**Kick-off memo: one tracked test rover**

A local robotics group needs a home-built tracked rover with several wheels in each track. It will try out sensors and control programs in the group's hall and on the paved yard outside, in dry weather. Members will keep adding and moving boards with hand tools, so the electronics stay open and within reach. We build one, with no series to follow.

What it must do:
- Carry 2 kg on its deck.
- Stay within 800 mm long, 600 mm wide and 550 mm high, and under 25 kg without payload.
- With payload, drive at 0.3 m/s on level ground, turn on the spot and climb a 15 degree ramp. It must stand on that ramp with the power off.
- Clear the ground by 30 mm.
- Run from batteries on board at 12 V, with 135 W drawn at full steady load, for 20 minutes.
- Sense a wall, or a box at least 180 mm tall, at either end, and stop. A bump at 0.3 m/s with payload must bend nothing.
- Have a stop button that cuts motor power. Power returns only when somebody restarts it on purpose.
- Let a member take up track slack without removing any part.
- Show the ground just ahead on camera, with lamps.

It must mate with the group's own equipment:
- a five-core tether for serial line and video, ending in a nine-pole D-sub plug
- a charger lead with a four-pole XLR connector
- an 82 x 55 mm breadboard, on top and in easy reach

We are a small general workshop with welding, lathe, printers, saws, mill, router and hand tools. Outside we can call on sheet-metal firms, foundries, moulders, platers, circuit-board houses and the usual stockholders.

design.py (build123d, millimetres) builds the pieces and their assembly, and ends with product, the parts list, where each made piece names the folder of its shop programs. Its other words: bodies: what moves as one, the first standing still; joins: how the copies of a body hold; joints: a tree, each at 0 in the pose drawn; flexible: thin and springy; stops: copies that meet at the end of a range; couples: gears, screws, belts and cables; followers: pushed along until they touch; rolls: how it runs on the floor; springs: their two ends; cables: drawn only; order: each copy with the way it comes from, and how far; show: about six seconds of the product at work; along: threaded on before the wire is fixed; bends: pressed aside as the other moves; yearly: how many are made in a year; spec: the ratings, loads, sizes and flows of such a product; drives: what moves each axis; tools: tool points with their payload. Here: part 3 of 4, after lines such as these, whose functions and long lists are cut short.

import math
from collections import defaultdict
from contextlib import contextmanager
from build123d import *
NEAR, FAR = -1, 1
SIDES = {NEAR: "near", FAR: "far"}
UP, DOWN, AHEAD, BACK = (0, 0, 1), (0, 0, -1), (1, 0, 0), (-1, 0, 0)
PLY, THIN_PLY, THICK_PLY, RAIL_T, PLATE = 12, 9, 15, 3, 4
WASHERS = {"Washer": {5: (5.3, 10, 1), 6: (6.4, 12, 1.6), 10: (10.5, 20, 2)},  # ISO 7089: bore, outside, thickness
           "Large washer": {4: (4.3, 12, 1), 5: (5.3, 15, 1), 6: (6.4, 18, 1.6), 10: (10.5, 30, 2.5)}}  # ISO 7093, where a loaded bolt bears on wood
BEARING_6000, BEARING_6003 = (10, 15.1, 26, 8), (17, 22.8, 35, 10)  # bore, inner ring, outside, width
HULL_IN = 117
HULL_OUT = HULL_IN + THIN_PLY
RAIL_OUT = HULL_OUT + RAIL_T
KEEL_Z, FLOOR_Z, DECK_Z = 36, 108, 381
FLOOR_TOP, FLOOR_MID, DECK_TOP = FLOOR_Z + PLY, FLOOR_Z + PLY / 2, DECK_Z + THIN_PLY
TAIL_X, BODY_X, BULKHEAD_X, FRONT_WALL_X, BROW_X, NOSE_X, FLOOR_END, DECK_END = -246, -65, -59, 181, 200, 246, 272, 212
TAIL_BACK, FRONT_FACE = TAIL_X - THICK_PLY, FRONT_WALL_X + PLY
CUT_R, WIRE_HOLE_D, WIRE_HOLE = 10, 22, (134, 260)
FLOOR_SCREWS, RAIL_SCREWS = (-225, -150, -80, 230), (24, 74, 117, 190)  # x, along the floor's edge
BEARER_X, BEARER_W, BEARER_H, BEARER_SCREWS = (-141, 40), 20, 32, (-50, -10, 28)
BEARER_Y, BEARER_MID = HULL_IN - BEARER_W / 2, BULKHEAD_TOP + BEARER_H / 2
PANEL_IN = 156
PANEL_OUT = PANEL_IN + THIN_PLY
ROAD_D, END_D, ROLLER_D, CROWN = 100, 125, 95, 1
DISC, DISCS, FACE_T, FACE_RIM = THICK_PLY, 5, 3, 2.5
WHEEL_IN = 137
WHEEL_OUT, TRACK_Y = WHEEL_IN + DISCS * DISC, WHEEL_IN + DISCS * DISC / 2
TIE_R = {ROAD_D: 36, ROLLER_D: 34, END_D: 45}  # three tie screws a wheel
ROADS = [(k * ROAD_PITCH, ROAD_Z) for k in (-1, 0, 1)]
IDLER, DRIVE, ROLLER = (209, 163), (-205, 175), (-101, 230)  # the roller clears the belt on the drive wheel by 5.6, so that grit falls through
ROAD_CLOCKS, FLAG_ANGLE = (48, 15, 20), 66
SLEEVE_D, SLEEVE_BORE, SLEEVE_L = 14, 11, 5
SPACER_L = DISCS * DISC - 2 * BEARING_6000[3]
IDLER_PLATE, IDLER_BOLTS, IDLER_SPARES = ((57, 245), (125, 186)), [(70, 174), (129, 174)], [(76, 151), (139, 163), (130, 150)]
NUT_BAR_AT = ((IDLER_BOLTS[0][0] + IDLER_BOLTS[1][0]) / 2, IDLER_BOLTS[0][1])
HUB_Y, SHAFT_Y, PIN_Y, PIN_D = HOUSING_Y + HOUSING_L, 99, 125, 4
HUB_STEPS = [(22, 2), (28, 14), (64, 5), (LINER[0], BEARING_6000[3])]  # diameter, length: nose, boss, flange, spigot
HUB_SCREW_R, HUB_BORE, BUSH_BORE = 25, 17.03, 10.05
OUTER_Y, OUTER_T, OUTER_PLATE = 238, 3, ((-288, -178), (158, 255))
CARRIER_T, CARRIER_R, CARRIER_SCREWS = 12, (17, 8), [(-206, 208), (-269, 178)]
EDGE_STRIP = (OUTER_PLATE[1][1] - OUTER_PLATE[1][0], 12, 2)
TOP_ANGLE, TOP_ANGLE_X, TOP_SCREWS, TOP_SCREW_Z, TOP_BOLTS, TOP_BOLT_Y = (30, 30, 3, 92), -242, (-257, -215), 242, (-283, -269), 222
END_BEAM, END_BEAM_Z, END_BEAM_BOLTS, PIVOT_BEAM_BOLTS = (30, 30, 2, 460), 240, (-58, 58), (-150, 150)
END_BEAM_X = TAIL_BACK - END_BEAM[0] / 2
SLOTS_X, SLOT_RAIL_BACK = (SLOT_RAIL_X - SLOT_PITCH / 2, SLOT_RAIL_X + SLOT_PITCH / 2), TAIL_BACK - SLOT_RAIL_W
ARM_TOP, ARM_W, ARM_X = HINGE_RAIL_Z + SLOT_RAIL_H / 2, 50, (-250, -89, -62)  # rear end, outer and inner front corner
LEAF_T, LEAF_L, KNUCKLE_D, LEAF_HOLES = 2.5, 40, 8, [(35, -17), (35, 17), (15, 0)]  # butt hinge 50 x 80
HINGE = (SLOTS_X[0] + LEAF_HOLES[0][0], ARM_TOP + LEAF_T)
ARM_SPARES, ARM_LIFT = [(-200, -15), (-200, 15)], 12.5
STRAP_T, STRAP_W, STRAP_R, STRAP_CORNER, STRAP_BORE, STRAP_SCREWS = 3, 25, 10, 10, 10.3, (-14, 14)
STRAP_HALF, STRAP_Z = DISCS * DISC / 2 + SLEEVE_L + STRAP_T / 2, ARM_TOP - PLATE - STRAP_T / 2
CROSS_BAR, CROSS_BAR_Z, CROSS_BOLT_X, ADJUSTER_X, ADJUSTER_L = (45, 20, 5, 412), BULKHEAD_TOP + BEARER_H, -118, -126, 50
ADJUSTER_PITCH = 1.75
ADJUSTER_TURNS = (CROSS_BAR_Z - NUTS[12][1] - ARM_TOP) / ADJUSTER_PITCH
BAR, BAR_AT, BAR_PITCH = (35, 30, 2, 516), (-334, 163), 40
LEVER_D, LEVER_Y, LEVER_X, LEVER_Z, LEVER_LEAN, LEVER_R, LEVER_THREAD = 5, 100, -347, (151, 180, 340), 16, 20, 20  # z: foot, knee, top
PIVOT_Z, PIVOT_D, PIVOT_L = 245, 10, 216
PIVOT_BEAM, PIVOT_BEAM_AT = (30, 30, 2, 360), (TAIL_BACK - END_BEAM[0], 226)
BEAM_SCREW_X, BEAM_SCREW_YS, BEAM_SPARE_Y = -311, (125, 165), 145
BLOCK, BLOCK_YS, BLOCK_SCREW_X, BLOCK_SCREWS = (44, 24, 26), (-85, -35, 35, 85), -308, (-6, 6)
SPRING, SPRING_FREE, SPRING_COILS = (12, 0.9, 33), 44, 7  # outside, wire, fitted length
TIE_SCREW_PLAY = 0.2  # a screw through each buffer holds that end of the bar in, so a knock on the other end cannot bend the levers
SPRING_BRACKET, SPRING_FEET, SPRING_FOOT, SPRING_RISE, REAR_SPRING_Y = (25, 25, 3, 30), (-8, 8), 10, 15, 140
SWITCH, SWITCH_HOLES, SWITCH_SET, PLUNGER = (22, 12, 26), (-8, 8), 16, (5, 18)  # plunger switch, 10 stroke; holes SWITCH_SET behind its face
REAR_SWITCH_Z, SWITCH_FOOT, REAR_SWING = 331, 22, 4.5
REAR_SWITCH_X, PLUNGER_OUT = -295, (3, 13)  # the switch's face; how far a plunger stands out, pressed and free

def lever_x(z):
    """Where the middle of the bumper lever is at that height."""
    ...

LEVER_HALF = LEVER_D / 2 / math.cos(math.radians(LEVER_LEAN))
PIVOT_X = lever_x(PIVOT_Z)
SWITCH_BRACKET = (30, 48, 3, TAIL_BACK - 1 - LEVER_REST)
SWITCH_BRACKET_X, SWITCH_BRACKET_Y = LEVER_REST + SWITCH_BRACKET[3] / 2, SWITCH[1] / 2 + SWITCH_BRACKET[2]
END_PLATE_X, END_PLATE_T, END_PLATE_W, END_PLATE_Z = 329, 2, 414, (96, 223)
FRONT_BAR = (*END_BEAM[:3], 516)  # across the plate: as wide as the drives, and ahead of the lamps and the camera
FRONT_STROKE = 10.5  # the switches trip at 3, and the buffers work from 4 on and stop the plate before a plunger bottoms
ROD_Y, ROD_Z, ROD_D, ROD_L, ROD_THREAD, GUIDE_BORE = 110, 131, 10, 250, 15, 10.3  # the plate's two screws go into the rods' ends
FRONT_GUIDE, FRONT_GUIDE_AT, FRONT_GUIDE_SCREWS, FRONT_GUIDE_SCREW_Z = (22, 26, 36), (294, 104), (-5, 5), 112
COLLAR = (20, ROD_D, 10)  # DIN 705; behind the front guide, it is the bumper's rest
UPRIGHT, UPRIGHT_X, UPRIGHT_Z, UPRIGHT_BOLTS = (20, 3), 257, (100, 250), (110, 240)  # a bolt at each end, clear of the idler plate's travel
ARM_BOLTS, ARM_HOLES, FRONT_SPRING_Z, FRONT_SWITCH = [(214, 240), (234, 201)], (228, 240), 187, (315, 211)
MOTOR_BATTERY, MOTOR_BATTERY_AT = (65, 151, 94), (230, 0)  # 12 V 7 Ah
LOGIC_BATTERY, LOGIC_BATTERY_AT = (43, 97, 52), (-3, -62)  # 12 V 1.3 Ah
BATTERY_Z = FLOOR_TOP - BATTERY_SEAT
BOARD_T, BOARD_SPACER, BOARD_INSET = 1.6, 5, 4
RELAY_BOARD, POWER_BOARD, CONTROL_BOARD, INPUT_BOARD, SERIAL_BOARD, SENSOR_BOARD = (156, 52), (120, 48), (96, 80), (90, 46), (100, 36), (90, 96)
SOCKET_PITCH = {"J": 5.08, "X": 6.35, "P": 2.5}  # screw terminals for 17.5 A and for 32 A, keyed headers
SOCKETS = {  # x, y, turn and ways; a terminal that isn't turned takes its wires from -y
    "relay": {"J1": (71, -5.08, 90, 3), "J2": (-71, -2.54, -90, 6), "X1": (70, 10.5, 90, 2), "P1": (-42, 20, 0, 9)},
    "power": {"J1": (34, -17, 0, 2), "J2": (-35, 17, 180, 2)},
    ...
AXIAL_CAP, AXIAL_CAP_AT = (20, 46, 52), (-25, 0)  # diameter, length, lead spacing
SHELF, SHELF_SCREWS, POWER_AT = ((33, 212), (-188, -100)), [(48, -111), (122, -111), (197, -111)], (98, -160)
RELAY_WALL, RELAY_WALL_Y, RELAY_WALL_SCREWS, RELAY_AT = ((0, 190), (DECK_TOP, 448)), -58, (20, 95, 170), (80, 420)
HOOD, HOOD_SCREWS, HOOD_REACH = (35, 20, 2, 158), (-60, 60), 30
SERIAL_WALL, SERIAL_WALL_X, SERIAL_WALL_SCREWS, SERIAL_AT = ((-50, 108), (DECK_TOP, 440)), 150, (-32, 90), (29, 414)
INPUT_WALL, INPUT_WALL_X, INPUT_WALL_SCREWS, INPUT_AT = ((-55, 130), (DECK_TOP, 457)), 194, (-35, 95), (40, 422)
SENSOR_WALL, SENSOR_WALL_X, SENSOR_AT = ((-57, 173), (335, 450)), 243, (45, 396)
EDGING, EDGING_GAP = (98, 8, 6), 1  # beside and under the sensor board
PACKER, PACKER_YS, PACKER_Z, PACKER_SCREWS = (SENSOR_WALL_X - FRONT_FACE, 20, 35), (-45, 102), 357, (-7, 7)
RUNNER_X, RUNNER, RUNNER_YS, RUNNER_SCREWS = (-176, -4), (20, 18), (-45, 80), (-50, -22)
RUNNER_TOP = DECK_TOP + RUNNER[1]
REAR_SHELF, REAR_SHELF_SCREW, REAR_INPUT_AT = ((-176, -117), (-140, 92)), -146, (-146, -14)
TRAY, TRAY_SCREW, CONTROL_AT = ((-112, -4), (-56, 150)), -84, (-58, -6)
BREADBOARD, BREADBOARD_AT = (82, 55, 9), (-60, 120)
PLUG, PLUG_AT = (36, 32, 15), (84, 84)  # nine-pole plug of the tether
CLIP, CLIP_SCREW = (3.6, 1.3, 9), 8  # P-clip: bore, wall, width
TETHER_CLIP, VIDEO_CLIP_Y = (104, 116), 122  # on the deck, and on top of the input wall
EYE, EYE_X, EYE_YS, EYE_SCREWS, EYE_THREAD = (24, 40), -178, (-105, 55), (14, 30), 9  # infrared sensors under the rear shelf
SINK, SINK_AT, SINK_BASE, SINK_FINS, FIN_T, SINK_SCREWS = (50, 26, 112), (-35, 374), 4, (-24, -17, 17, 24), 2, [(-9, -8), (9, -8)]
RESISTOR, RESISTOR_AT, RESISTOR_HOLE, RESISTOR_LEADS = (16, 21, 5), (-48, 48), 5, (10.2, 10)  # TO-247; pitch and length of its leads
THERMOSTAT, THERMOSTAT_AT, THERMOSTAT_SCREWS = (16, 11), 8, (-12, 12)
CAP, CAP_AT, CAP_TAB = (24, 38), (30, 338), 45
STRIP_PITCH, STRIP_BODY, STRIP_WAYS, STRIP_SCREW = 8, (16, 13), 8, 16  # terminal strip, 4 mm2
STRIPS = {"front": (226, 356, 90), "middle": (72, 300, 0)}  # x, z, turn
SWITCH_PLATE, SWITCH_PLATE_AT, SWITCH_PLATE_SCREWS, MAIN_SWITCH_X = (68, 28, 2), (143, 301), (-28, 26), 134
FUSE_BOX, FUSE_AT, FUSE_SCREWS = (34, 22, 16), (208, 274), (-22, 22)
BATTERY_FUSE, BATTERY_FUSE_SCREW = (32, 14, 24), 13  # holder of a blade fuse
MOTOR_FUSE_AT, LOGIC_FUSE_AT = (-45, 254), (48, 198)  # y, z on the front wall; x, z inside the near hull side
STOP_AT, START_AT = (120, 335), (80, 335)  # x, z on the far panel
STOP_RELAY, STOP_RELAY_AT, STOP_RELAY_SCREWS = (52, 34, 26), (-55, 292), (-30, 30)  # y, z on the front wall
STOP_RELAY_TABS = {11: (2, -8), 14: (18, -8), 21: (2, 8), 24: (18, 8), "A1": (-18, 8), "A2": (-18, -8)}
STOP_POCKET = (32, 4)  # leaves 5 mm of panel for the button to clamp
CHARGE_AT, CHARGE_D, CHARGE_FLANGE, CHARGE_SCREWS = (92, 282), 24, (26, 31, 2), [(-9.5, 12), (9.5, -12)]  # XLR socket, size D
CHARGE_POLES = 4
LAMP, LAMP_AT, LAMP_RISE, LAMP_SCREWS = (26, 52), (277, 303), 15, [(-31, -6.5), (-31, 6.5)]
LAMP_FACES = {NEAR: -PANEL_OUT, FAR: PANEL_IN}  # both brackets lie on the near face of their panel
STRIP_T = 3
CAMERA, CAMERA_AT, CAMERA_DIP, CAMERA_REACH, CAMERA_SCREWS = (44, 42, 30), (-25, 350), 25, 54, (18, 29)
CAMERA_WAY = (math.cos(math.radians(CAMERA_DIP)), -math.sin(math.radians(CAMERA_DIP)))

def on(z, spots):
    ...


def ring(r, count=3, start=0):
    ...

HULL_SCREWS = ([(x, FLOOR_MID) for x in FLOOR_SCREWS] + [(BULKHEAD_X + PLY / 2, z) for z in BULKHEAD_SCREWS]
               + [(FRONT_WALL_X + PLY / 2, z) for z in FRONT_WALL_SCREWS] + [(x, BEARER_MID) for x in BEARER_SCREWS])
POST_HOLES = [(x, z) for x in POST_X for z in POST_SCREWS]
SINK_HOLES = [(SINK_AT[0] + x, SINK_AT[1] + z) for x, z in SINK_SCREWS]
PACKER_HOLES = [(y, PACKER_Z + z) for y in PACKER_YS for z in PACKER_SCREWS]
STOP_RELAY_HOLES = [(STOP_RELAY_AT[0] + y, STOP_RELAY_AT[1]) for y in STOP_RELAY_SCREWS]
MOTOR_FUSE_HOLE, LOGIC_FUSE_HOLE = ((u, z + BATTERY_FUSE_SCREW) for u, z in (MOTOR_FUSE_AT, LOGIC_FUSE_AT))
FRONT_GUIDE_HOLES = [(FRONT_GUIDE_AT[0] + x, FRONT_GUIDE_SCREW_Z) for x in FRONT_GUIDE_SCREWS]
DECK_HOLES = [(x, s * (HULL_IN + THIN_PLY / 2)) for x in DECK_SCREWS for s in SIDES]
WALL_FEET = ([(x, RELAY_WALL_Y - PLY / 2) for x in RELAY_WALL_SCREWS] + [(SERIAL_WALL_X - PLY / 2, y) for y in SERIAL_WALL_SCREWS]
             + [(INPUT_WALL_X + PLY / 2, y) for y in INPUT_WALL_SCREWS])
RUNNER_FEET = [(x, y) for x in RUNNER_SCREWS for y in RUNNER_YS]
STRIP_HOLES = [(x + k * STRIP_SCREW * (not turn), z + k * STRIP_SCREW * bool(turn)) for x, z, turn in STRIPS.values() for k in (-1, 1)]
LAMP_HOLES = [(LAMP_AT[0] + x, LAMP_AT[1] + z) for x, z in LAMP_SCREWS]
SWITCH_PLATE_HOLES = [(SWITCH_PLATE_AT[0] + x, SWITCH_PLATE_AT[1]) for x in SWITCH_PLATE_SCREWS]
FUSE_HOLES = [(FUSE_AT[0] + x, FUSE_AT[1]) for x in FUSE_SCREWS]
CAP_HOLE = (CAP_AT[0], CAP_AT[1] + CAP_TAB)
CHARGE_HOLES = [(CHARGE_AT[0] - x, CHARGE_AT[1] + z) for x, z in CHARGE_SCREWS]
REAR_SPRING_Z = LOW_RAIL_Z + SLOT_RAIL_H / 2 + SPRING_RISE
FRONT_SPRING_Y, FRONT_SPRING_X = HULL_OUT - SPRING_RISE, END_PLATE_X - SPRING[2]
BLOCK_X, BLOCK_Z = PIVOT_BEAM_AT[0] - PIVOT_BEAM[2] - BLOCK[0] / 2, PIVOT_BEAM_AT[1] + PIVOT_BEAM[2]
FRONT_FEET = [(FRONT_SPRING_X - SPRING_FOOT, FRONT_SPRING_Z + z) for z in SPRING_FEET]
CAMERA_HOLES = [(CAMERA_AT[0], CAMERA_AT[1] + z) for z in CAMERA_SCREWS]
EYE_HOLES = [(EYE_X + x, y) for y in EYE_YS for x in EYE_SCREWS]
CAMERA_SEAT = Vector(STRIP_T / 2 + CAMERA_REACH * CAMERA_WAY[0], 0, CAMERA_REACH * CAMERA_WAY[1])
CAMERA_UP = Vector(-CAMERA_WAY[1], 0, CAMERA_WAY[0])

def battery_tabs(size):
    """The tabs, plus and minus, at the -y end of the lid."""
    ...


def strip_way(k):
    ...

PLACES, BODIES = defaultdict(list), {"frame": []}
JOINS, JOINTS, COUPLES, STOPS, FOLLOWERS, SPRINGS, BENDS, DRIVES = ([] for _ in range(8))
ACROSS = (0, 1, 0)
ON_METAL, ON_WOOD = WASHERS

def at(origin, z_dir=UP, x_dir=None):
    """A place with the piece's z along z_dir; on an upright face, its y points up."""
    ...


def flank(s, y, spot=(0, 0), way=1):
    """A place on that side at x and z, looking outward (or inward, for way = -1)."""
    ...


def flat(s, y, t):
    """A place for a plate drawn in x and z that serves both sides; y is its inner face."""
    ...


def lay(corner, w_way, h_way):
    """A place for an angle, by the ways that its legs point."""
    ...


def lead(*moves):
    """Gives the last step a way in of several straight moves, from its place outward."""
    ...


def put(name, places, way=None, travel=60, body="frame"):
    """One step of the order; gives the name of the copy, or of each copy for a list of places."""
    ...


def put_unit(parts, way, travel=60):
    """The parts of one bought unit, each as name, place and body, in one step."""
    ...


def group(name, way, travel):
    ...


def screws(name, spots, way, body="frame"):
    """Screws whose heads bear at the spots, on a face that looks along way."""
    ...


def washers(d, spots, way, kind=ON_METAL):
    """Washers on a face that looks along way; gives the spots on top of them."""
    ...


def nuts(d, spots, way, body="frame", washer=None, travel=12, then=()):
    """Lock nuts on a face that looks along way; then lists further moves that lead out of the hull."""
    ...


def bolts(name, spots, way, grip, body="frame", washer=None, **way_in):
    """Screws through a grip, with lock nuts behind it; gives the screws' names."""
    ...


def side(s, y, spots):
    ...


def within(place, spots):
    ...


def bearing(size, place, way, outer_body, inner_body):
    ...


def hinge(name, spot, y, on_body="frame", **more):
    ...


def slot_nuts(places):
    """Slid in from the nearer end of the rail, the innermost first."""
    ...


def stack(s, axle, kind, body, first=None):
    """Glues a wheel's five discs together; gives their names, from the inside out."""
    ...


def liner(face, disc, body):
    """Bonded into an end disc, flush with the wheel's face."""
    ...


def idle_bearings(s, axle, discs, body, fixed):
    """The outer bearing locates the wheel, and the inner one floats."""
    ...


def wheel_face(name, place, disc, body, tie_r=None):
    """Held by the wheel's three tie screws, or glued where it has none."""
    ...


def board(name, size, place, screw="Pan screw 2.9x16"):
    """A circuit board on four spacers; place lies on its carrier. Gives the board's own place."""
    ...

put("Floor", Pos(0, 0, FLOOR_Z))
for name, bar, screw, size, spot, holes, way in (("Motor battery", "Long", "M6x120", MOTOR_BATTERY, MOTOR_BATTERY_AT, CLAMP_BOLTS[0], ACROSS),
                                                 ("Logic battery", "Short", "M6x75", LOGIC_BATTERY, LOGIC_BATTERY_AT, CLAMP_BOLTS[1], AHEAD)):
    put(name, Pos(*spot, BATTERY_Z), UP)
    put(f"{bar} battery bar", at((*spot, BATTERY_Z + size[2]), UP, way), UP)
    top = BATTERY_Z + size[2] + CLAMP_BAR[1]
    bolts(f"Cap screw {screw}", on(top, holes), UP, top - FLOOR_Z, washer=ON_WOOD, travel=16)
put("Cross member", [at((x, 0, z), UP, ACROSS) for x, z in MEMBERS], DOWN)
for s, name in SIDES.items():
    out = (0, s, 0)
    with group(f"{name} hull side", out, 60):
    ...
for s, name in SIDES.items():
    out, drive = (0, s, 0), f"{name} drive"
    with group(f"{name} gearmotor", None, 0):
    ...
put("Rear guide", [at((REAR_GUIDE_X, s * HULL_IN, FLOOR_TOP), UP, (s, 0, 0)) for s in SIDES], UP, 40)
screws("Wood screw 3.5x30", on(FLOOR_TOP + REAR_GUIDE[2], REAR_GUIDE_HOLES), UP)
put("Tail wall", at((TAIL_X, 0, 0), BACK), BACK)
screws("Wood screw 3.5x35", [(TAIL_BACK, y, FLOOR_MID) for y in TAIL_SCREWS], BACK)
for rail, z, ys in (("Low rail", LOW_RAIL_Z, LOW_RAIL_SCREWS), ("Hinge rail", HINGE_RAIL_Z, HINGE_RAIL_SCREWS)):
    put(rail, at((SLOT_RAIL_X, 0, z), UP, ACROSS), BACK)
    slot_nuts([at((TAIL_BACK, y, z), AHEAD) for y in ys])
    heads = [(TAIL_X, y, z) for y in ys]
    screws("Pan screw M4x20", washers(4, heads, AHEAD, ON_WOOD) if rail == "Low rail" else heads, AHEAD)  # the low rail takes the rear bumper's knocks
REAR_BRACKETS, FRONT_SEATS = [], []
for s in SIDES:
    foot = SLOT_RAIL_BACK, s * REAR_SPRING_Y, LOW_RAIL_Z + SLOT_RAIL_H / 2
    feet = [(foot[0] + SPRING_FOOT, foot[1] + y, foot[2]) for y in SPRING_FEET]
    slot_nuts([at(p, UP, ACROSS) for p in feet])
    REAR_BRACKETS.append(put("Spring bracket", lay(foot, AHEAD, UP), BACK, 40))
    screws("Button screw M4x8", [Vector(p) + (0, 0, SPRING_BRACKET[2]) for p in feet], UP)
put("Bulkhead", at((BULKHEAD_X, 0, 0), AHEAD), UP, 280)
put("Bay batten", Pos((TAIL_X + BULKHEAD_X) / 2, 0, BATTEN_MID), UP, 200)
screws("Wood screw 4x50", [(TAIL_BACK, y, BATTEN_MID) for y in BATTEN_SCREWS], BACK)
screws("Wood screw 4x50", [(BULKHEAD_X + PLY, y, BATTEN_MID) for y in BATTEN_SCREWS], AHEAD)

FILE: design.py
with group("front wall", UP, 280):
    put("Front wall", at((FRONT_WALL_X, 0, 0), AHEAD))
    put("Packer", [Pos(FRONT_FACE + PACKER[0] / 2, y, PACKER_Z) for y in PACKER_YS], AHEAD)
    screws("Wood screw 3.5x35", [(FRONT_WALL_X, *p) for p in PACKER_HOLES], BACK)
    RELAY_PLACE, MOTOR_FUSE = at((FRONT_WALL_X, *STOP_RELAY_AT), BACK), at((FRONT_FACE, *MOTOR_FUSE_AT), AHEAD)
    put("Stop relay", RELAY_PLACE, BACK)
    screws("Pan screw 3.5x13", [(FRONT_WALL_X - 2, *p) for p in STOP_RELAY_HOLES], BACK)
    put("Motor fuse", MOTOR_FUSE, AHEAD)
    screws("Pan screw 2.9x9.5", [(FRONT_FACE + 2, *MOTOR_FUSE_HOLE)], AHEAD)
for s, name in SIDES.items():
    JOINS.append([put("Bearer", Pos(sum(BEARER_X) / 2, s * BEARER_Y, BEARER_MID), UP, 90), f"{name.title()} hull side-1", "glue"])
    screws("Wood screw 3.5x35", side(s, HULL_OUT, HULL_SCREWS[len(FLOOR_SCREWS):-len(BEARER_SCREWS)]), (0, s, 0))
    screws("Wood screw 3.5x25", side(s, HULL_OUT, HULL_SCREWS[-len(BEARER_SCREWS):]), (0, s, 0))
with group("end beam", BACK, 60):
    put("End beam", at((END_BEAM_X, 0, END_BEAM_Z), UP, (0, -1, 0)))
    put("Crush sleeve", [at((TAIL_BACK, y, END_BEAM_Z), BACK) for y in END_BEAM_BOLTS + PIVOT_BEAM_BOLTS], AHEAD, 35)
with group("pivot beam", BACK, 60):
    put("Pivot beam", lay((PIVOT_BEAM_AT[0], 0, PIVOT_BEAM_AT[1]), BACK, UP))
    put("Pivot block", [Pos(BLOCK_X, y, BLOCK_Z) for y in BLOCK_YS], UP)
    screws("Button screw M4x14", [(BLOCK_SCREW_X, y + k, PIVOT_BEAM_AT[1]) for y in BLOCK_YS for k in BLOCK_SCREWS], DOWN)
    tops = [(BEAM_SCREW_X, s * y, BLOCK_Z) for y in BEAM_SCREW_YS for s in SIDES]
    bolts("Button screw M5x12", washers(5, tops, UP), UP, WASHERS[ON_METAL][5][2] + PIVOT_BEAM[2])
BEAM_FACE = PIVOT_BEAM_AT[0] - PIVOT_BEAM[2]
bolts("Button screw M6x60", [(BEAM_FACE, y, END_BEAM_Z) for y in END_BEAM_BOLTS], BACK, TAIL_X - BEAM_FACE, washer=ON_WOOD, travel=18, then=[(0, 0, 160)])
bolts("Button screw M6x45", [(BEAM_FACE, y, END_BEAM_Z) for y in PIVOT_BEAM_BOLTS], BACK, TAIL_BACK - BEAM_FACE, washer=ON_METAL, travel=15)

# ---- Nose rails
for s in SIDES:
    out = (0, s, 0)
    put("Front rail", flat(s, HULL_OUT, RAIL_T), out)
    screws("Pan screw 3.5x38", side(s, RAIL_OUT, [(x, FLOOR_MID) for x in RAIL_SCREWS]), out)
    put("Idler plate", flat(s, HULL_OUT, RAIL_T), out)
    put("Switch arm", flat(s, HULL_OUT, RAIL_T), out)
    put("Nut bar", flank(s, HULL_IN, NUT_BAR_AT, -1))
    lead((0, -s * 30, 0), (0, 0, 260))
    screws("Button screw M5x20", side(s, RAIL_OUT, IDLER_BOLTS), out)
    bolts("Button screw M5x20", side(s, RAIL_OUT, ARM_BOLTS), out, RAIL_T + THIN_PLY, washer=ON_WOOD, then=[(140, 0, 0)])
    put("Upright", flank(s, HULL_OUT - UPRIGHT[1], (UPRIGHT_X, 0)), AHEAD, 90)
    bolts("Button screw M4x12", side(s, RAIL_OUT, [(UPRIGHT_X, z) for z in UPRIGHT_BOLTS]), out, RAIL_T + UPRIGHT[1])
    put("Spring bracket", lay((FRONT_SPRING_X, s * HULL_OUT, FRONT_SPRING_Z), BACK, (0, -s, 0)), (0, -s, 0), 40)
    bolts("Button screw M4x12", side(s, RAIL_OUT, FRONT_FEET), out, RAIL_T + SPRING_BRACKET[2])
    FRONT_SEATS += bolts("Cap screw M5x10", [(FRONT_SPRING_X, s * FRONT_SPRING_Y, FRONT_SPRING_Z)], AHEAD, SPRING_BRACKET[2])

# ---- Tracks
GROUND_WHEELS = []
for s, name in SIDES.items():
    out, inward, drive, arm, roller = (0, s, 0), (0, -s, 0), f"{name} drive", f"{name} tension arm", f"{name} roller"
    treads = {}
    idlers = [(f"{name} road wheel {k + 1}", spot, "Road", ROAD_D, clock) for k, (spot, clock) in enumerate(zip(ROADS, ROAD_CLOCKS))]
    for wheel, spot, kind, d, clock in idlers + [(f"{name} idler", IDLER, "Large", END_D, FLAG_ANGLE)]:
        put("Axle", flank(s, RAIL_OUT, spot), out)
        nuts(10, side(s, HULL_IN, [spot]), inward, washer=ON_WOOD, travel=20, then=[(0, 0, 110), (160, 0, 0)] * (spot == IDLER))
        axle = flank(s, WHEEL_IN, spot) * Rot(0, 0, clock if s == NEAR else 180 - clock)
        with group(wheel, out, 110):
            discs = stack(s, axle, kind, wheel)
            idle_bearings(s, axle, discs, wheel, "frame")
            face = wheel_face("Road face" if d == ROAD_D else "Idler face", axle * Pos(0, 0, DISCS * DISC), discs[-1], wheel, TIE_R[d])
            if d == END_D:
                JOINS.append([put("Flag", axle * Pos(0, 0, DISCS * DISC + FACE_T), out, 10, wheel), face, "glue"])
        put("Sleeve", flank(s, WHEEL_OUT, spot), out, 30)
        nuts(10, side(s, WHEEL_OUT + SLEEVE_L, [spot]), out, washer=ON_METAL, travel=25)
        hinge(wheel, spot, s * TRACK_Y)
        treads[wheel] = discs[2]

    axle = flank(s, WHEEL_IN, DRIVE)
    with group(drive, out, 145):
        discs = stack(s, axle, "Large", drive, "Hub disc")
        wheel_face("Drive back", axle * Rot(180, 0, 0), discs[0], drive, TIE_R[END_D])
        hub = put("Hub", flank(s, HUB_Y, DRIVE), inward, 20, drive)
        screws("Wood screw 4x20", within(axle, on(-HUB_STEPS[2][1], ring(HUB_SCREW_R))), inward, drive)
        put("Spacer tube", axle * Pos(0, 0, BEARING_6000[3]), out, 70, drive)
        liner(axle * Pos(0, 0, DISCS * DISC), discs[-1], drive)
        put("Wheel bush", axle * Pos(0, 0, BEARING_6000[3] + SPACER_L), out, 20, drive)
        wheel_face("Drive face", axle * Pos(0, 0, DISCS * DISC), discs[-1], drive)
    JOINS.append([put("Spring pin", at((DRIVE[0], s * PIN_Y, DRIVE[1] - HUB_STEPS[1][0] / 2)), UP, 70, drive), hub, "press"])
    driven = discs[2]
    belt = put("Belt", at((0, s * TRACK_Y, 0), (0, -1, 0)), out, 120)
    GROUND_WHEELS += [[wheel, treads[wheel]] for wheel, *_ in idlers]

    with group(f"{name} carrier", out, 40):
        carrier = put(f"{name.title()} carrier", flank(s, OUTER_Y - CARRIER_T, DRIVE))
        outer, _ = bearing(6000, flank(s, OUTER_Y - BEARING_6000[3], DRIVE), out, "frame", drive)
        JOINS.append([outer, carrier, "press"])
    with group(f"{name} outer plate", out, 40):
        plate = put("Outer plate", flat(s, OUTER_Y, OUTER_T))
        edge = (OUTER_PLATE[0][1] - EDGE_STRIP[1] / 2, s * (OUTER_Y + OUTER_T), sum(OUTER_PLATE[1]) / 2)
        JOINS.append([put("Edge strip", at(edge, out, UP), out, 20), plate, "glue"])
        put(f"{name.title()} top angle", lay((TOP_ANGLE_X, s * (OUTER_Y + OUTER_T + TOP_ANGLE[2]), OUTER_PLATE[1][1] + TOP_ANGLE[2]), inward, DOWN), UP)
        bolts("Button screw M5x14", side(s, OUTER_Y + OUTER_T + TOP_ANGLE[2], [(x, TOP_SCREW_Z) for x in TOP_SCREWS]), out, OUTER_T + TOP_ANGLE[2])
    tops = [(x, s * TOP_BOLT_Y) for x in TOP_BOLTS]
    put("Crush sleeve", [Pos(p) for p in on(END_BEAM_Z - END_BEAM[1] / 2, tops)], DOWN, 32)
    bolts("Button screw M5x45", on(OUTER_PLATE[1][1] + TOP_ANGLE[2], tops), UP, TOP_ANGLE[2] + END_BEAM[1], washer=ON_METAL, travel=14)
    screws("Button screw M5x12", washers(5, side(s, OUTER_Y + OUTER_T, CARRIER_SCREWS), out), out)
    put("Sleeve", flank(s, OUTER_Y, DRIVE), out, 25, drive)
    nuts(10, side(s, OUTER_Y + SLEEVE_L, [DRIVE]), out, drive, washer=ON_METAL, travel=18)

    bracket_feet = [(x, s * LEVER_Y + SWITCH_BRACKET_Y - SWITCH_FOOT, ARM_TOP) for x in SLOTS_X]
    leaf_feet = [(HINGE[0] - x, s * TRACK_Y + y, ARM_TOP) for x, y in LEAF_HOLES]
    slot_nuts([at(p, UP, ACROSS) for p in bracket_feet + leaf_feet])
    put("Switch bracket", lay((SWITCH_BRACKET_X, s * LEVER_Y + SWITCH_BRACKET_Y, ARM_TOP), (0, -1, 0), UP), UP)
    screws("Button screw M4x8", [Vector(p) + (0, 0, SWITCH_BRACKET[2]) for p in bracket_feet], UP)
    axle, knuckle = flank(s, WHEEL_IN, ROLLER), (HINGE[0], s * TRACK_Y, HINGE[1])
    with group(arm, UP, 160):
        lever = put("Tension arm", at((0, s * TRACK_Y, ARM_TOP - PLATE), UP) if s == NEAR else at((0, s * TRACK_Y, ARM_TOP), DOWN), body=arm)
        put_unit([("Hinge leaf", at(knuckle, UP, BACK), "frame"), ("Hinge flap", at(knuckle), arm)], UP, 20)
        bolts("Button screw M4x14", [(HINGE[0] + x, s * TRACK_Y + y, HINGE[1]) for x, y in LEAF_HOLES], UP, LEAF_T + PLATE, arm)
        put("Roller strap", at((ROLLER[0], s * TRACK_Y, STRAP_Z), UP, ACROSS), DOWN, 20, arm)
        bolts("Button screw M5x14", [(ROLLER[0], s * TRACK_Y + y, ARM_TOP) for y in STRAP_SCREWS], UP, PLATE + STRAP_T, arm)
        with group(roller, DOWN, 80):
            discs = stack(s, axle, "Roller", roller)
            idle_bearings(s, axle, discs, roller, arm)
            wheel_face("Roller back", axle * Rot(180, 0, 0), discs[0], roller, TIE_R[ROLLER_D])
            wheel_face("Roller face", axle * Pos(0, 0, DISCS * DISC), discs[-1], roller)
            put("Sleeve", axle * Pos(0, 0, -SLEEVE_L), inward, 10, arm)
            put("Sleeve", axle * Pos(0, 0, DISCS * DISC), out, 10, arm)
        screws("Roller bolt M10x110", side(s, WHEEL_IN - SLEEVE_L - STRAP_T, [ROLLER]), inward, arm)
        nuts(10, side(s, WHEEL_OUT + SLEEVE_L + STRAP_T, [ROLLER]), out, arm, washer=ON_METAL, travel=25)
    screws("Button screw M4x8", [Vector(p) + (0, 0, LEAF_T) for p in leaf_feet], UP)
    BACKED_OFF = {f"{name} lock nut": -ADJUSTER_TURNS * 360, f"{name} tension screw": ADJUSTER_TURNS * 360}
    hinge(arm, HINGE, s * TRACK_Y, range=[-ARM_LIFT, 0], after=BACKED_OFF, holds_by=[f"Set screw M12x50-{len(PLACES['Belt'])}", lever])
    STOPS.append({"joint": arm, "at": 0, "between": [discs[2], belt]})
    hinge(roller, ROLLER, s * TRACK_Y, arm)
    COUPLES.extend({"follows": wheel, "drive": drive, "between": [tread, driven], "belt": belt} for wheel, tread in treads.items())
    COUPLES.append({"follows": roller, "drive": drive, "between": [discs[2], driven], "belt": belt, "crossed": True})

put("Cross bar", lay((BEARER_X[0], 0, CROSS_BAR_Z), AHEAD, UP), UP)
for s, name in SIDES.items():
    bolts("Button screw M5x45", [(CROSS_BOLT_X, s * BEARER_Y, CROSS_BAR_Z + CROSS_BAR[2])], UP, CROSS_BAR[2] + BEARER_H, washer=ON_WOOD, then=[(36, -s * 36, 0), (0, 0, 120)])
    spot, screw, lock = [ADJUSTER_X, s * TRACK_Y, ARM_TOP + ADJUSTER_L], f"{name} tension screw", f"{name} lock nut"
    put("Nut M12", at((ADJUSTER_X, s * TRACK_Y, CROSS_BAR_Z), DOWN), (0, s, 0), body=lock)
    screws("Set screw M12x50", [spot], UP, screw)
    thread = {"type": "screw", "at": spot, "axis": UP, "pitch": ADJUSTER_PITCH}
    JOINTS.append({"name": screw, "on": "frame", "moves": screw, **thread, "range": [0, ADJUSTER_TURNS * 360], "after": {lock: -ADJUSTER_TURNS * 360}})
    JOINTS.append({"name": lock, "on": screw, "moves": lock, **thread, "range": [-ADJUSTER_TURNS * 360, 0]})

# ---- Bumpers
SWITCHES = {}
LEVER_WAY = (math.sin(math.radians(LEVER_LEAN)), 0, math.cos(math.radians(LEVER_LEAN)))
put("Pivot shaft", at((PIVOT_X, 0, PIVOT_Z), LEVER_WAY, ACROSS), ACROSS, 300, "rear bumper")
levers = put("Bumper lever", [Pos(LEVER_X, s * LEVER_Y, LEVER_Z[0]) for s in SIDES], -Vector(LEVER_WAY), 120, "rear bumper")
for s in SIDES:
    screws("Set screw M4x6", [(PIVOT_X, s * (LEVER_Y + LEVER_D / 2 + 6), PIVOT_Z)], (0, s, 0), "rear bumper")
put("Nut M5", [Pos(LEVER_X, s * LEVER_Y, BAR_AT[1]) for s in SIDES], DOWN, 20, "rear bumper")


def bumper_switch(name, colour, face, way, gap, toward, s):
    """A plunger switch whose face lies gap from the bumper, and whose plunger follows it."""
    reach = min(gap, PLUNGER_OUT[1])
    parts = [(f"{colour} switch", at(face, UP, way), "frame"), (f"{colour} switch plunger", at(Vector(face) + Vector(way) * (reach - PLUNGER[1]), way), name)]
    _, plunger = put_unit(parts, (0, s, 0), 30)
    screws("Pan screw M3x16", within(at(face, UP, way), [(-SWITCH_SET, s * way[0] * SWITCH[1] / 2, z) for z in SWITCH_HOLES]), (0, s, 0))
    JOINTS.append({"name": name, "type": "slide", "on": "frame", "moves": name, "at": face, "axis": way, "range": [out - reach for out in PLUNGER_OUT]})
    FOLLOWERS.append({"joint": name, "between": [plunger, toward], "toward": 1})
    SWITCHES[name] = at(face, UP, way)


def return_springs(bumper, ends, way):
    for end in ends:
        spring = put("Return spring", at(end, way), way, 20)
        SPRINGS.append({"copy": spring, "from": ["frame", end], "to": [bumper, Vector(end) + Vector(way) * SPRING[2]]})


def buffer(kind, spot, way, holder, meets, body="frame"):
    """Glued to its holder, and squeezed by the piece that it meets."""
    name = put(kind, at(spot, way), way, 35, body)
    JOINS.append([name, holder, "glue"])
    BENDS.append([name, meets])
    return name


seats = [(SLOT_RAIL_BACK, s * REAR_SPRING_Y, REAR_SPRING_Z) for s in SIDES]
buffers = [buffer("Rear buffer", spot, BACK, bracket, "Bumper bar-1") for spot, bracket in zip(seats, REAR_BRACKETS)]
return_springs("rear bumper", seats, BACK)
bar = put("Bumper bar", lay((BAR_AT[0], 0, BAR_AT[1]), BACK, DOWN), DOWN, 60, "rear bumper")
nuts(5, [(LEVER_X, s * LEVER_Y, BAR_AT[1] - BAR[2]) for s in SIDES], DOWN, "rear bumper")
TIE_HEAD = BAR_AT[0] - BAR[2] - TIE_SCREW_PLAY
bolts("Button screw M5x45", [(TIE_HEAD, y, z) for _, y, z in seats], BACK, SLOT_RAIL_BACK + SPRING_BRACKET[2] - TIE_HEAD)
hinge("rear bumper", (PIVOT_X, PIVOT_Z), 0, range=[-REAR_SWING, 0])
STOPS += [{"joint": "rear bumper", "at": 0, "between": [levers[0], "Switch bracket-1"]}, {"joint": "rear bumper", "at": -REAR_SWING, "between": [bar, buffers[0]]}]
for (s, name), lever in zip(SIDES.items(), levers):
    gap = REAR_SWITCH_X - lever_x(REAR_SWITCH_Z + PLUNGER[0] / 2) - LEVER_HALF
    bumper_switch(f"{name} rear switch", "Red", (REAR_SWITCH_X, s * LEVER_Y, REAR_SWITCH_Z), BACK, gap, lever, NEAR)

guides, COLLAR_X = [], FRONT_GUIDE_AT[0] - FRONT_GUIDE[0] / 2 - COLLAR[2]
for s, name in SIDES.items():
    with group(f"{name} bumper rod", AHEAD, ROD_L + 10):
        put("Bumper rod", at((END_PLATE_X - ROD_L, s * ROD_Y, ROD_Z), AHEAD), body="front bumper")
        guides.append(put("Front guide", at((FRONT_GUIDE_AT[0], s * HULL_OUT, FRONT_GUIDE_AT[1]), UP, (s, 0, 0)), BACK, ROD_L))
        collar = put("Collar", at((COLLAR_X, s * ROD_Y, ROD_Z), AHEAD), BACK, ROD_L, "front bumper")
        screws("Set screw M5x6", [(COLLAR_X + COLLAR[2] / 2, s * ROD_Y, ROD_Z - ROD_D / 2 - 6)], DOWN, "front bumper")
    screws("Button screw M4x14", side(s, RAIL_OUT, FRONT_GUIDE_HOLES), (0, s, 0))
return_springs("front bumper", [(FRONT_SPRING_X, s * FRONT_SPRING_Y, FRONT_SPRING_Z) for s in SIDES], AHEAD)
with group("end plate", AHEAD, 60):
    plate = put("End plate", at((END_PLATE_X, 0, 0), AHEAD), body="front bumper")
    for s, seat, guide in zip(SIDES, FRONT_SEATS, guides):
        buffer("Buffer", (END_PLATE_X, s * FRONT_SPRING_Y, FRONT_SPRING_Z), BACK, plate, seat, "front bumper")
        stop = buffer("Rod buffer", (END_PLATE_X, s * ROD_Y, ROD_Z), BACK, plate, guide, "front bumper")
PLATE_FACE = END_PLATE_X + END_PLATE_T
with group("front bar", AHEAD, 60):
    put("Front bar", at((PLATE_FACE + FRONT_BAR[0] / 2, 0, ROD_Z), UP, ACROSS), body="front bumper")
    put("Crush sleeve", [at((PLATE_FACE, s * ROD_Y, ROD_Z), AHEAD) for s in SIDES], BACK, 35, "front bumper")
screws("Black screw M4x40", [(PLATE_FACE + FRONT_BAR[0], s * ROD_Y, ROD_Z) for s in SIDES], AHEAD, "front bumper")
for s, name in SIDES.items():
    bumper_switch(f"{name} front switch", "Black", (FRONT_SWITCH[0], s * (RAIL_OUT + SWITCH[1] / 2), FRONT_SWITCH[1]), AHEAD, END_PLATE_X - FRONT_SWITCH[0], plate, s)
JOINTS.append({"name": "front bumper", "type": "slide", "on": "frame", "moves": "front bumper", "at": [FRONT_GUIDE_AT[0], ROD_Y, ROD_Z], "axis": AHEAD, "range": [-FRONT_STROKE, 0]})
STOPS += [{"joint": "front bumper", "at": 0, "between": [collar, guides[-1]]}, {"joint": "front bumper", "at": -FRONT_STROKE, "between": [stop, guides[-1]]}]

# ---- Side panels and what they carry
ON_PANEL = (0, NEAR, 0)
for s, name in SIDES.items():
    out = (0, s, 0)
    with group(f"{name} side panel", out, 80):
        put(f"{name.title()} side panel", flank(s, PANEL_IN))
        put("Lamp bracket", at((LAMP_AT[0], LAMP_FACES[s], LAMP_AT[1]), ON_PANEL, AHEAD), ON_PANEL)
        screws("Pan screw 2.9x9.5", [(x, LAMP_FACES[s] - STRIP_T, z) for x, z in LAMP_HOLES], ON_PANEL)
        put("Lamp", at((LAMP_AT[0] + STRIP_T / 2, LAMP_FACES[s] - LAMP_RISE, LAMP_AT[1]), AHEAD), AHEAD)
        screws("Button screw M4x8", [(LAMP_AT[0] - STRIP_T / 2, LAMP_FACES[s] - LAMP_RISE, LAMP_AT[1])], BACK)
        if s == FAR:
            put("Stop button", flank(s, PANEL_OUT - STOP_POCKET[1], STOP_AT), out)
            put("Stop contact", flank(s, PANEL_IN, STOP_AT), (0, -s, 0))
            put("Start button", flank(s, PANEL_OUT, START_AT), out)
            put("Switch nut", flank(s, PANEL_IN, START_AT, -1), (0, -s, 0), 30)
            put("Charge socket", flank(s, PANEL_OUT, CHARGE_AT), out)
            bolts("Pan screw M3x16", side(s, PANEL_OUT + CHARGE_FLANGE[2], CHARGE_HOLES), out, CHARGE_FLANGE[2] + THIN_PLY, travel=26)
    screws("Wood screw 3.5x30", side(s, PANEL_OUT, POST_HOLES), out)
STRIP_PLACES = {name: flank(NEAR, PANEL_OUT, (x, z)) * Rot(0, 0, turn) for name, (x, z, turn) in STRIPS.items()}
put("Terminal strip", list(STRIP_PLACES.values()), ON_PANEL)
screws("Pan screw 2.9x13", side(NEAR, PANEL_OUT + 4, STRIP_HOLES), ON_PANEL)
MAIN_SWITCH, FUSES, CAN = flank(NEAR, PANEL_OUT, (MAIN_SWITCH_X, SWITCH_PLATE_AT[1])), flank(NEAR, PANEL_OUT, FUSE_AT), flank(NEAR, PANEL_OUT, CAP_AT)
with group("main switch", ON_PANEL, 60):
    put("Switch plate", flank(NEAR, PANEL_OUT, SWITCH_PLATE_AT))
    put("Main switch", MAIN_SWITCH, ACROSS)
    put("Switch nut", MAIN_SWITCH * Pos(0, 0, SWITCH_PLATE[2]), ON_PANEL, 30)
put("Fuse box", FUSES, ON_PANEL)
put("Can capacitor", CAN, ON_PANEL)
screws("Pan screw 2.9x9.5", side(NEAR, PANEL_OUT + 2, SWITCH_PLATE_HOLES + FUSE_HOLES + [CAP_HOLE]), ON_PANEL)

# ---- Deck and boards
BOARDS = {}
with group("deck", UP, 80):
    put("Deck", Pos(0, 0, DECK_Z))
    put("Relay wall", at((0, RELAY_WALL_Y, 0), ON_PANEL), UP)
    put("Serial wall", at((SERIAL_WALL_X, 0, 0), BACK), UP)
    put("Input wall", at((INPUT_WALL_X, 0, 0), AHEAD), UP)
    screws("Wood screw 3.5x35", on(DECK_Z, WALL_FEET), DOWN)
    put("Runner", [Pos(sum(RUNNER_X) / 2, y, DECK_TOP) for y in RUNNER_YS], UP)
    screws("Wood screw 3.5x25", on(DECK_Z, RUNNER_FEET), DOWN)
    BOARDS["relay"] = board("Relay board", RELAY_BOARD, at((RELAY_AT[0], RELAY_WALL_Y - PLY, RELAY_AT[1]), ON_PANEL))
    BOARDS["serial"] = board("Serial board", SERIAL_BOARD, at((SERIAL_WALL_X - PLY, *SERIAL_AT), BACK))
    BOARDS["front input"] = board("Input board", INPUT_BOARD, at((INPUT_WALL_X + PLY, *INPUT_AT), AHEAD))
    hoods = [lay((RELAY_AT[0], RELAY_WALL_Y - PLY / 2 - HOOD_REACH, RELAY_WALL[1][1] + HOOD[2]), ACROSS, DOWN),
             lay((SERIAL_WALL_X - PLY / 2 - HOOD_REACH, SERIAL_AT[0], SERIAL_WALL[1][1] + HOOD[2]), AHEAD, DOWN)]
    put("Hood", hoods, UP)
    screws("Pan screw 2.9x13", [p for hood in hoods for p in within(hood, [(x, HOOD_REACH, 0) for x in HOOD_SCREWS])], UP)
screws("Wood screw 3x25", on(DECK_TOP, DECK_HOLES), UP)
put("Shelf", Pos(0, 0, DECK_TOP), UP)
screws("Wood screw 3.5x20", on(DECK_TOP + PLY, SHELF_SCREWS), UP)
BOARDS["power"] = board("Power board", POWER_BOARD, Pos(*POWER_AT, DECK_TOP + PLY))
JOINS.append([put("Smoothing capacitor", BOARDS["power"] * Pos(*AXIAL_CAP_AT, BOARD_T), UP), "Power board-1", "glue"])
with group("rear shelf", UP, 60):
    put("Rear shelf", Pos(0, 0, RUNNER_TOP))
    put("Infrared sensor", [Pos(EYE_X, y, RUNNER_TOP) for y in EYE_YS], DOWN)
    screws("Pan screw M3x20", on(RUNNER_TOP + PLY, EYE_HOLES), UP)
put("Tray", Pos(0, 0, RUNNER_TOP), UP)
screws("Wood screw 3.5x25", [(x, y, RUNNER_TOP + t) for x, t in ((REAR_SHELF_SCREW, PLY), (TRAY_SCREW, THIN_PLY)) for y in RUNNER_YS], UP)
BOARDS["rear input"] = board("Input board", INPUT_BOARD, Pos(*REAR_INPUT_AT, RUNNER_TOP + PLY) * Rot(0, 0, -90))
BOARDS["control"] = board("Control board", CONTROL_BOARD, Pos(*CONTROL_AT, RUNNER_TOP + THIN_PLY), "Pan screw 2.9x13")
JOINS.append([put("Breadboard", Pos(*BREADBOARD_AT, RUNNER_TOP + THIN_PLY), UP), "Tray-1", "glue"])
CLIPS = [Pos(*TETHER_CLIP, DECK_TOP), Pos(INPUT_WALL_X + PLY / 2, VIDEO_CLIP_Y, INPUT_WALL[1][1])]
put("Cable clip", CLIPS, UP)
screws("Pan screw 2.9x9.5", [p for clip in CLIPS for p in within(clip, [(0, -CLIP_SCREW, 2 * CLIP[1])])], UP)
TETHER_PLUG = Pos(*PLUG_AT, DECK_TOP)
JOINS.append([put("Tether plug", TETHER_PLUG, UP), "Deck-1", "rests"])
put("Heat sink", at((SINK_AT[0], -HULL_OUT, SINK_AT[1]), ON_PANEL, UP), ON_PANEL)
screws("Pan screw 3.5x13", side(NEAR, HULL_OUT + SINK_BASE, SINK_HOLES), ON_PANEL)
RESISTORS = [flank(NEAR, HULL_OUT + SINK_BASE, (SINK_AT[0], SINK_AT[1] + z)) * Rot(0, 0, 180 * (z < 0)) for z in RESISTOR_AT]
put("Resistor", RESISTORS, ON_PANEL)
screws("Pan screw M3x8", [p for place in RESISTORS for p in within(place, [(0, 0, RESISTOR[2])])], ON_PANEL)
THERMOSTAT_PLACE = flank(NEAR, HULL_OUT + SINK_BASE, (SINK_AT[0], SINK_AT[1] + THERMOSTAT_AT))
put("Thermostat", THERMOSTAT_PLACE, ON_PANEL)
screws("Pan screw M3x4", within(THERMOSTAT_PLACE, [(x, 0, 1) for x in THERMOSTAT_SCREWS]), ON_PANEL)
put("Sensor wall", at((SENSOR_WALL_X, 0, 0), AHEAD), AHEAD)
SENSOR_FACE = SENSOR_WALL_X + PLY
screws("Wood screw 3.5x35", [(SENSOR_FACE, *p) for p in PACKER_HOLES], AHEAD)
BOARDS["sensor"] = board("Sensor board", SENSOR_BOARD, at((SENSOR_FACE, *SENSOR_AT), AHEAD))
EDGING_Y, EDGING_Z = (middle - size / 2 - EDGING_GAP - EDGING[1] / 2 for middle, size in zip(SENSOR_AT, SENSOR_BOARD))
for place in (at((SENSOR_FACE, EDGING_Y + (EDGING[0] - EDGING[1]) / 2, EDGING_Z), AHEAD), at((SENSOR_FACE, EDGING_Y, SENSOR_AT[1]), AHEAD, UP)):
    JOINS.append([put("Edging", place, AHEAD, 20), "Sensor wall-1", "glue"])
seat = Vector(SENSOR_FACE, *CAMERA_AT) + CAMERA_SEAT
CAMERA_PLACE = at(seat + CAMERA_UP * (STRIP_T / 2), CAMERA_UP, (CAMERA_WAY[0], 0, CAMERA_WAY[1]))
with group("camera", AHEAD, 60):
    put("Camera bracket", Pos(SENSOR_FACE, *CAMERA_AT))
    put("Camera", CAMERA_PLACE, CAMERA_UP)
    screws("Button screw M4x8", [seat - CAMERA_UP * (STRIP_T / 2)], -CAMERA_UP)
screws("Pan screw 2.9x13", [(SENSOR_FACE + STRIP_T, *p) for p in CAMERA_HOLES], AHEAD)


# ======================================================================== wiring
# Motor rail:  7 Ah battery, 12 V > 25 A fuse beside it > main switch > stop relay > harness plug > relay board. 2.5 mm2, and every contact bears 30 A.
# Logic rail:  1.3 Ah battery, 12 V > 3 A fuse beside it > main switch > middle strip and can capacitor > power board > 5 V, 0.3 A > control board > the other boards.
#              The two rails' minus poles meet only on the relay board, so no motor current returns through the logic.
# Motors:      5 A each, and 14 A at their peak; each lies behind a 6 A thermal breaker in the fuse box, which opens a stall in seconds.
#              Relays K1, K2 (near) and K7, K8 (far) reverse and brake them, through the front strip. The worms hold the tracks: there is no other brake, and no encoder.
#              Each starts through 1 ohm, at 6.5 A and 42 W; K3 and K6 bridge the resistors 0.3 s later.
# Stop loop:   logic rail > stop button > start button, bridged by the stop relay's second pole > 70 C thermostat on the resistors' sink > the relay's coil.
#              Once dropped, the motor rail stays off until the start button is pressed. The stop button's second contact reaches front input 2, and drops the motors' relays too.
# Lamps:       2 x 5 W, relay K4. Camera: 1.5 W, relay K5. Both lie behind a 3 A resettable fuse, and return to the relay board.
# Tether:      one five-core lead from the serial board, for the serial line and the camera's video.
# Sensors:     two bumper switches at each end and two infrared sensors > input boards; two light sensors on the sensor board.
# Charging:    a socket on the far panel has two poles for each battery, and reaches it through its fuse, with the main switch off.
CABLES = []
RED, YELLOW, WHITE, ORANGE, PINK = "#c83a4a plastic", "#d8c04a plastic", "#eef2f6 plastic", "#e0602c plastic", "#d070a0 plastic"
HEAVY, MEDIUM, LIGHT, LEAD = 3.2, 2.8, 2.2, 3.6  # outside diameters: 2.5, 1.5 and 0.5 mm2, and a lead of several cores


def end(place, spot, way):
    """Where a wire leaves a part, and which way."""
    point = (place * Pos(spot)).position
    return point, (place * Pos(Vector(spot) + way)).position - point


def wire(colour, d, start, via, finish):
    points = [start[0], *map(Vector, via), finish[0]]
    ways = [start[1], *[(b - a).normalized() + (c - b).normalized() for a, b, c in zip(points, points[1:], points[2:])], -finish[1]]
    CABLES.append({"d": d, "finish": colour, "through": [["frame", [round(v, 1) for v in p], [round(v, 3) for v in w.normalized()]] for p, w in zip(points, ways)]})


def lane(run, k, spread=1):
    """The k-th wire's way along a run that several share."""
    turn = k * math.radians(137.5)
    return [Vector(p) + Vector(math.cos(turn), math.sin(turn), math.sin(turn + 1.2)) * (spread * 1.7 * math.sqrt(k)) for p in run]


def strip(name, k, side):
    return end(STRIP_PLACES[name], (strip_way(k), side * STRIP_BODY[0] / 2, 4), (0, side, 0))


def socket(name, reference, pin=None):
    """A pole of a screw terminal, or the middle of a terminal or header for a lead."""
    x, y, turn, ways = SOCKETS[name.split()[-1]][reference]
    place, along = BOARDS[name] * Pos(x, y, BOARD_T) * Rot(0, 0, turn), (pin - (ways + 1) / 2) * SOCKET_PITCH[reference[0]] if pin else 0
    return end(place, (along, -4, 3), (0, -1, 0)) if reference[0] != "P" else end(place, (along, 0, 4), UP)


def switch_tab(name, k):
    return end(SWITCHES[name], (-SWITCH[0] - 4, 0, 5 * k), BACK)


BACKWARD, FORWARD, ABOVE, BELOW = 1, -1, 1, -1  # the two sides of the front strip and of the middle strip
NEAR_A, NEAR_B, FAR_A, FAR_B, _, RETURN, LAMPS, CAMERA_PLUS = range(STRIP_WAYS)  # ways of the front strip
RESISTOR_FEED, LOGIC_PLUS, LOGIC_MINUS, STOP_LOOP = 0, 2, 3, 5  # ways of the middle strip
MOTOR_TABS, LOGIC_TABS = ([end(Pos(*spot, BATTERY_Z), tab, UP) for tab in battery_tabs(size)]
                          for size, spot in ((MOTOR_BATTERY, MOTOR_BATTERY_AT), (LOGIC_BATTERY, LOGIC_BATTERY_AT)))
MOTOR_FUSE_ENDS, LOGIC_FUSE_ENDS = ({k: end(place, (k * BATTERY_FUSE[0] / 2, 0, 7), (k, 0, 0)) for k in (-1, 1)} for place in (MOTOR_FUSE, LOGIC_FUSE))
BREAKER_ENDS = {(s, z): end(FUSES, (-8 * s, z * FUSE_BOX[1] / 2, 9), (0, z, 0)) for s in SIDES for z in (-1, 1)}
SWITCH_TABS = {(x, z): end(MAIN_SWITCH, (7 * x, 5 * z, -22), DOWN) for x in (-1, 1) for z in (-1, 1)}
RELAY_TABS = {name: end(RELAY_PLACE, (*spot, STOP_RELAY[2] + 8), UP) for name, spot in STOP_RELAY_TABS.items()}
THROUGH_PANEL = [(WIRE_HOLE[0], -y, WIRE_HOLE[1]) for y in (PANEL_IN - 12, PANEL_OUT + 8)]
CONNECTORS = [(272, -202, 282), (240, -205, 400), (276, -208, 256), (303, -156, 324), (332, -140, 262), (316, -122, 284)]  # in-line connectors
KNOTS = [at((94, -203, 371), (1, 0, 0)), at((-7, -203, 314), (0.6, -0.4, -0.7)), at((130, -203, 291), (0.85, 0, 0.53)), at((183, -203, 317), (1, 0, 0.25))]
THROUGH_KNOTS = [within(knot, [(0, 0, -9), (0, 0, 9)]) for knot in KNOTS]
HARNESS_PLUG = at((240, -130, 423), (0.8, -0.55, -0.2))
OVER_SHELF = [(268, -160, 400), (274, -174, 366)]


def harness(k, colour, d, start, via, finish):
    """A wire from the relay board to the k-th pole of the harness plug, and on from there."""
    poles = [end(HARNESS_PLUG, (4 * k - 6, 0, 0), (0, 0, z)) for z in (-1, 1)]
    behind, ahead = within(HARNESS_PLUG, [(4 * k - 6, 0, z) for z in (-18, 18)])
    wire(colour, d, start, [start[0] + (16, -2, 0), (196, -98, start[0].Z + 2), behind], poles[0])
    wire(colour, d, poles[1], [ahead] + lane(OVER_SHELF, k, 2) + via, finish)


# ---- Supply
wire(RED, HEAVY, MOTOR_TABS[0], [(244, -66, 238), (216, -78, 253), (203, -73, 254)], MOTOR_FUSE_ENDS[-1])
wire(RED, HEAVY, MOTOR_FUSE_ENDS[1], [(202, -14, 248), (197, -10, 234), (176, -18, 230), (144, -76, 254), (141, -116, 290)], SWITCH_TABS[1, -1])
wire(RED, HEAVY, SWITCH_TABS[1, 1], [(138, -110, 305), (122, -78, 293), (128, -58, 285)], RELAY_TABS[11])
harness(2, RED, HEAVY, socket("relay", "X1", 1), [(258, -204, 328), (206, -212, 300), (160, -200, 268)] + lane(THROUGH_PANEL, 1)[::-1] + [(128, -104, 266), (128, -78, 280)], RELAY_TABS[14])
harness(3, YELLOW, HEAVY, socket("relay", "X1", 2), [(268, -206, 324), CONNECTORS[0], (270, -182, 260), (266, -130, 264), (240, -94, 264), (214, -68, 238)], MOTOR_TABS[1])
wire(RED, HEAVY, RELAY_TABS[14], [(124, -74, 276), (120, -102, 260)] + lane(THROUGH_PANEL, 2) + [(104, -192, 254), (56, -180, 266)], strip("middle", RESISTOR_FEED, BELOW))
wire(RED, LIGHT, LOGIC_TABS[0], [(10, -102, 190), (20, -109, 198)], LOGIC_FUSE_ENDS[1])
wire(RED, LIGHT, LOGIC_FUSE_ENDS[-1], [(80, -108, 206), (112, -104, 256), (126, -116, 288)], SWITCH_TABS[-1, -1])
wire(RED, LIGHT, SWITCH_TABS[-1, 1], [(122, -114, 302), (118, -110, 276)] + lane(THROUGH_PANEL, 5) + [(104, -198, 246), (68, -180, 264)], strip("middle", LOGIC_PLUS, BELOW))
wire(YELLOW, LIGHT, LOGIC_TABS[1], [(5, -86, 212), (92, -84, 238), (126, -110, 254)] + lane(THROUGH_PANEL, 6) + [(108, -186, 254), (74, -174, 272)], strip("middle", LOGIC_MINUS, BELOW))
wire(RED, LIGHT, strip("middle", LOGIC_PLUS, ABOVE), [(66, -182, 335), (94, -203, 371), (122, -203, 388), (129, -198, 409)], socket("power", "J1", 1))
wire(YELLOW, LIGHT, strip("middle", LOGIC_MINUS, ABOVE), [(74, -186, 334), (97, -201, 368), (128, -206, 384), (135, -200, 409)], socket("power", "J1", 2))
for k, (way, colour) in enumerate(((LOGIC_PLUS, RED), (LOGIC_MINUS, YELLOW))):
    tag = end(CAN, (10 * k - 5, -4, CAP[0] / 2 + 1), (0, -1, 0))
    wire(colour, LIGHT, tag, [(27 + 10 * k, -182, 316), (42 + 8 * k, -192, 280 - 4 * k), (57 + 8 * k, -176, 272 - 4 * k)], strip("middle", way, BELOW))
CUPS = [end(flank(FAR, PANEL_OUT, CHARGE_AT), cup, DOWN) for cup in on(-25, ring(5, CHARGE_POLES, 45))]
wire(RED, MEDIUM, CUPS[1], [(98, 70, 288), (108, -40, 296), (134, -102, 296)], SWITCH_TABS[1, -1])
wire(YELLOW, MEDIUM, CUPS[2], [(100, 70, 274), (136, 0, 222), (182, -44, 232), (200, -56, 233)], MOTOR_TABS[1])
wire(RED, LIGHT, CUPS[0], [(88, 70, 286), (100, -40, 290), (122, -102, 294)], SWITCH_TABS[-1, -1])
wire(YELLOW, LIGHT, CUPS[3], [(84, 70, 272), (40, -30, 234), (-4, -86, 204)], LOGIC_TABS[1])

# ---- Stop loop
STOP_ENDS = {(x, z): end(flank(FAR, PANEL_IN, STOP_AT), (-8 * x, 10 * z, -24), DOWN) for x in (-1, 1) for z in (-1, 1)}
START_ENDS = [end(flank(FAR, PANEL_OUT, START_AT), (x, 0, -23), DOWN) for x in (-3, 3)]
THERMOSTAT_TABS = [end(THERMOSTAT_PLACE, (0, y, THERMOSTAT[1] + 6), UP) for y in (-5, 5)]
wire(RED, LIGHT, SWITCH_TABS[-1, 1], [(122, -104, 312), (118, -20, 322), (127, 80, 325)], STOP_ENDS[1, -1])
wire(RED, LIGHT, STOP_ENDS[-1, -1], [(108, 114, 326), (88, 114, 333)], START_ENDS[0])
wire(RED, LIGHT, START_ENDS[0], [(86, 90, 332), (108, -20, 310), (126, -54, 301)], RELAY_TABS[21])
wire(RED, LIGHT, START_ENDS[1], [(78, 90, 334), (98, -34, 312), (124, -70, 302)], RELAY_TABS[24])
wire(YELLOW, LIGHT, RELAY_TABS[24], [(128, -80, 298), (130, -108, 276)] + lane(THROUGH_PANEL, 3)
     + [(112, -204, 256), (70, -192, 236), (42, -186, 230), (12, -188, 250), (-14, -186, 322), (-30, -172, 368)], THERMOSTAT_TABS[0])
wire(YELLOW, LIGHT, THERMOSTAT_TABS[1], [(-30, -170, 380), (-14, -192, 340), (10, -196, 318), (44, -186, 318), (74, -178, 324)], strip("middle", STOP_LOOP, ABOVE))
wire(YELLOW, LIGHT, strip("middle", STOP_LOOP, BELOW), [(90, -176, 274), (114, -186, 264)] + lane(THROUGH_PANEL, 4)[::-1] + [(114, -100, 268), (114, -56, 288), (130, -38, 299)], RELAY_TABS["A1"])
wire(YELLOW, LIGHT, RELAY_TABS["A2"], [(126, -38, 276), (70, -66, 222), (0, -90, 200)], LOGIC_TABS[1])
for k in (-1, 1):
    pole = socket("front input", "J2", 2 + (k < 0))
    wire(ORANGE, LIGHT, STOP_ENDS[k, 1], [(124 + 8 * k, 112, 348), (152, 76 + 2 * k, 352), (196, 40 + 2 * k, 356), (220, pole[0].Y, 376)], pole)

# ---- Relay board, motors and starting resistors
UNDER_SHELF = [(-4, -130, 436), (0, -178, 420), (8, -192, 391), (44, -196, 374), *THROUGH_KNOTS[0], (150, -192, 368)]
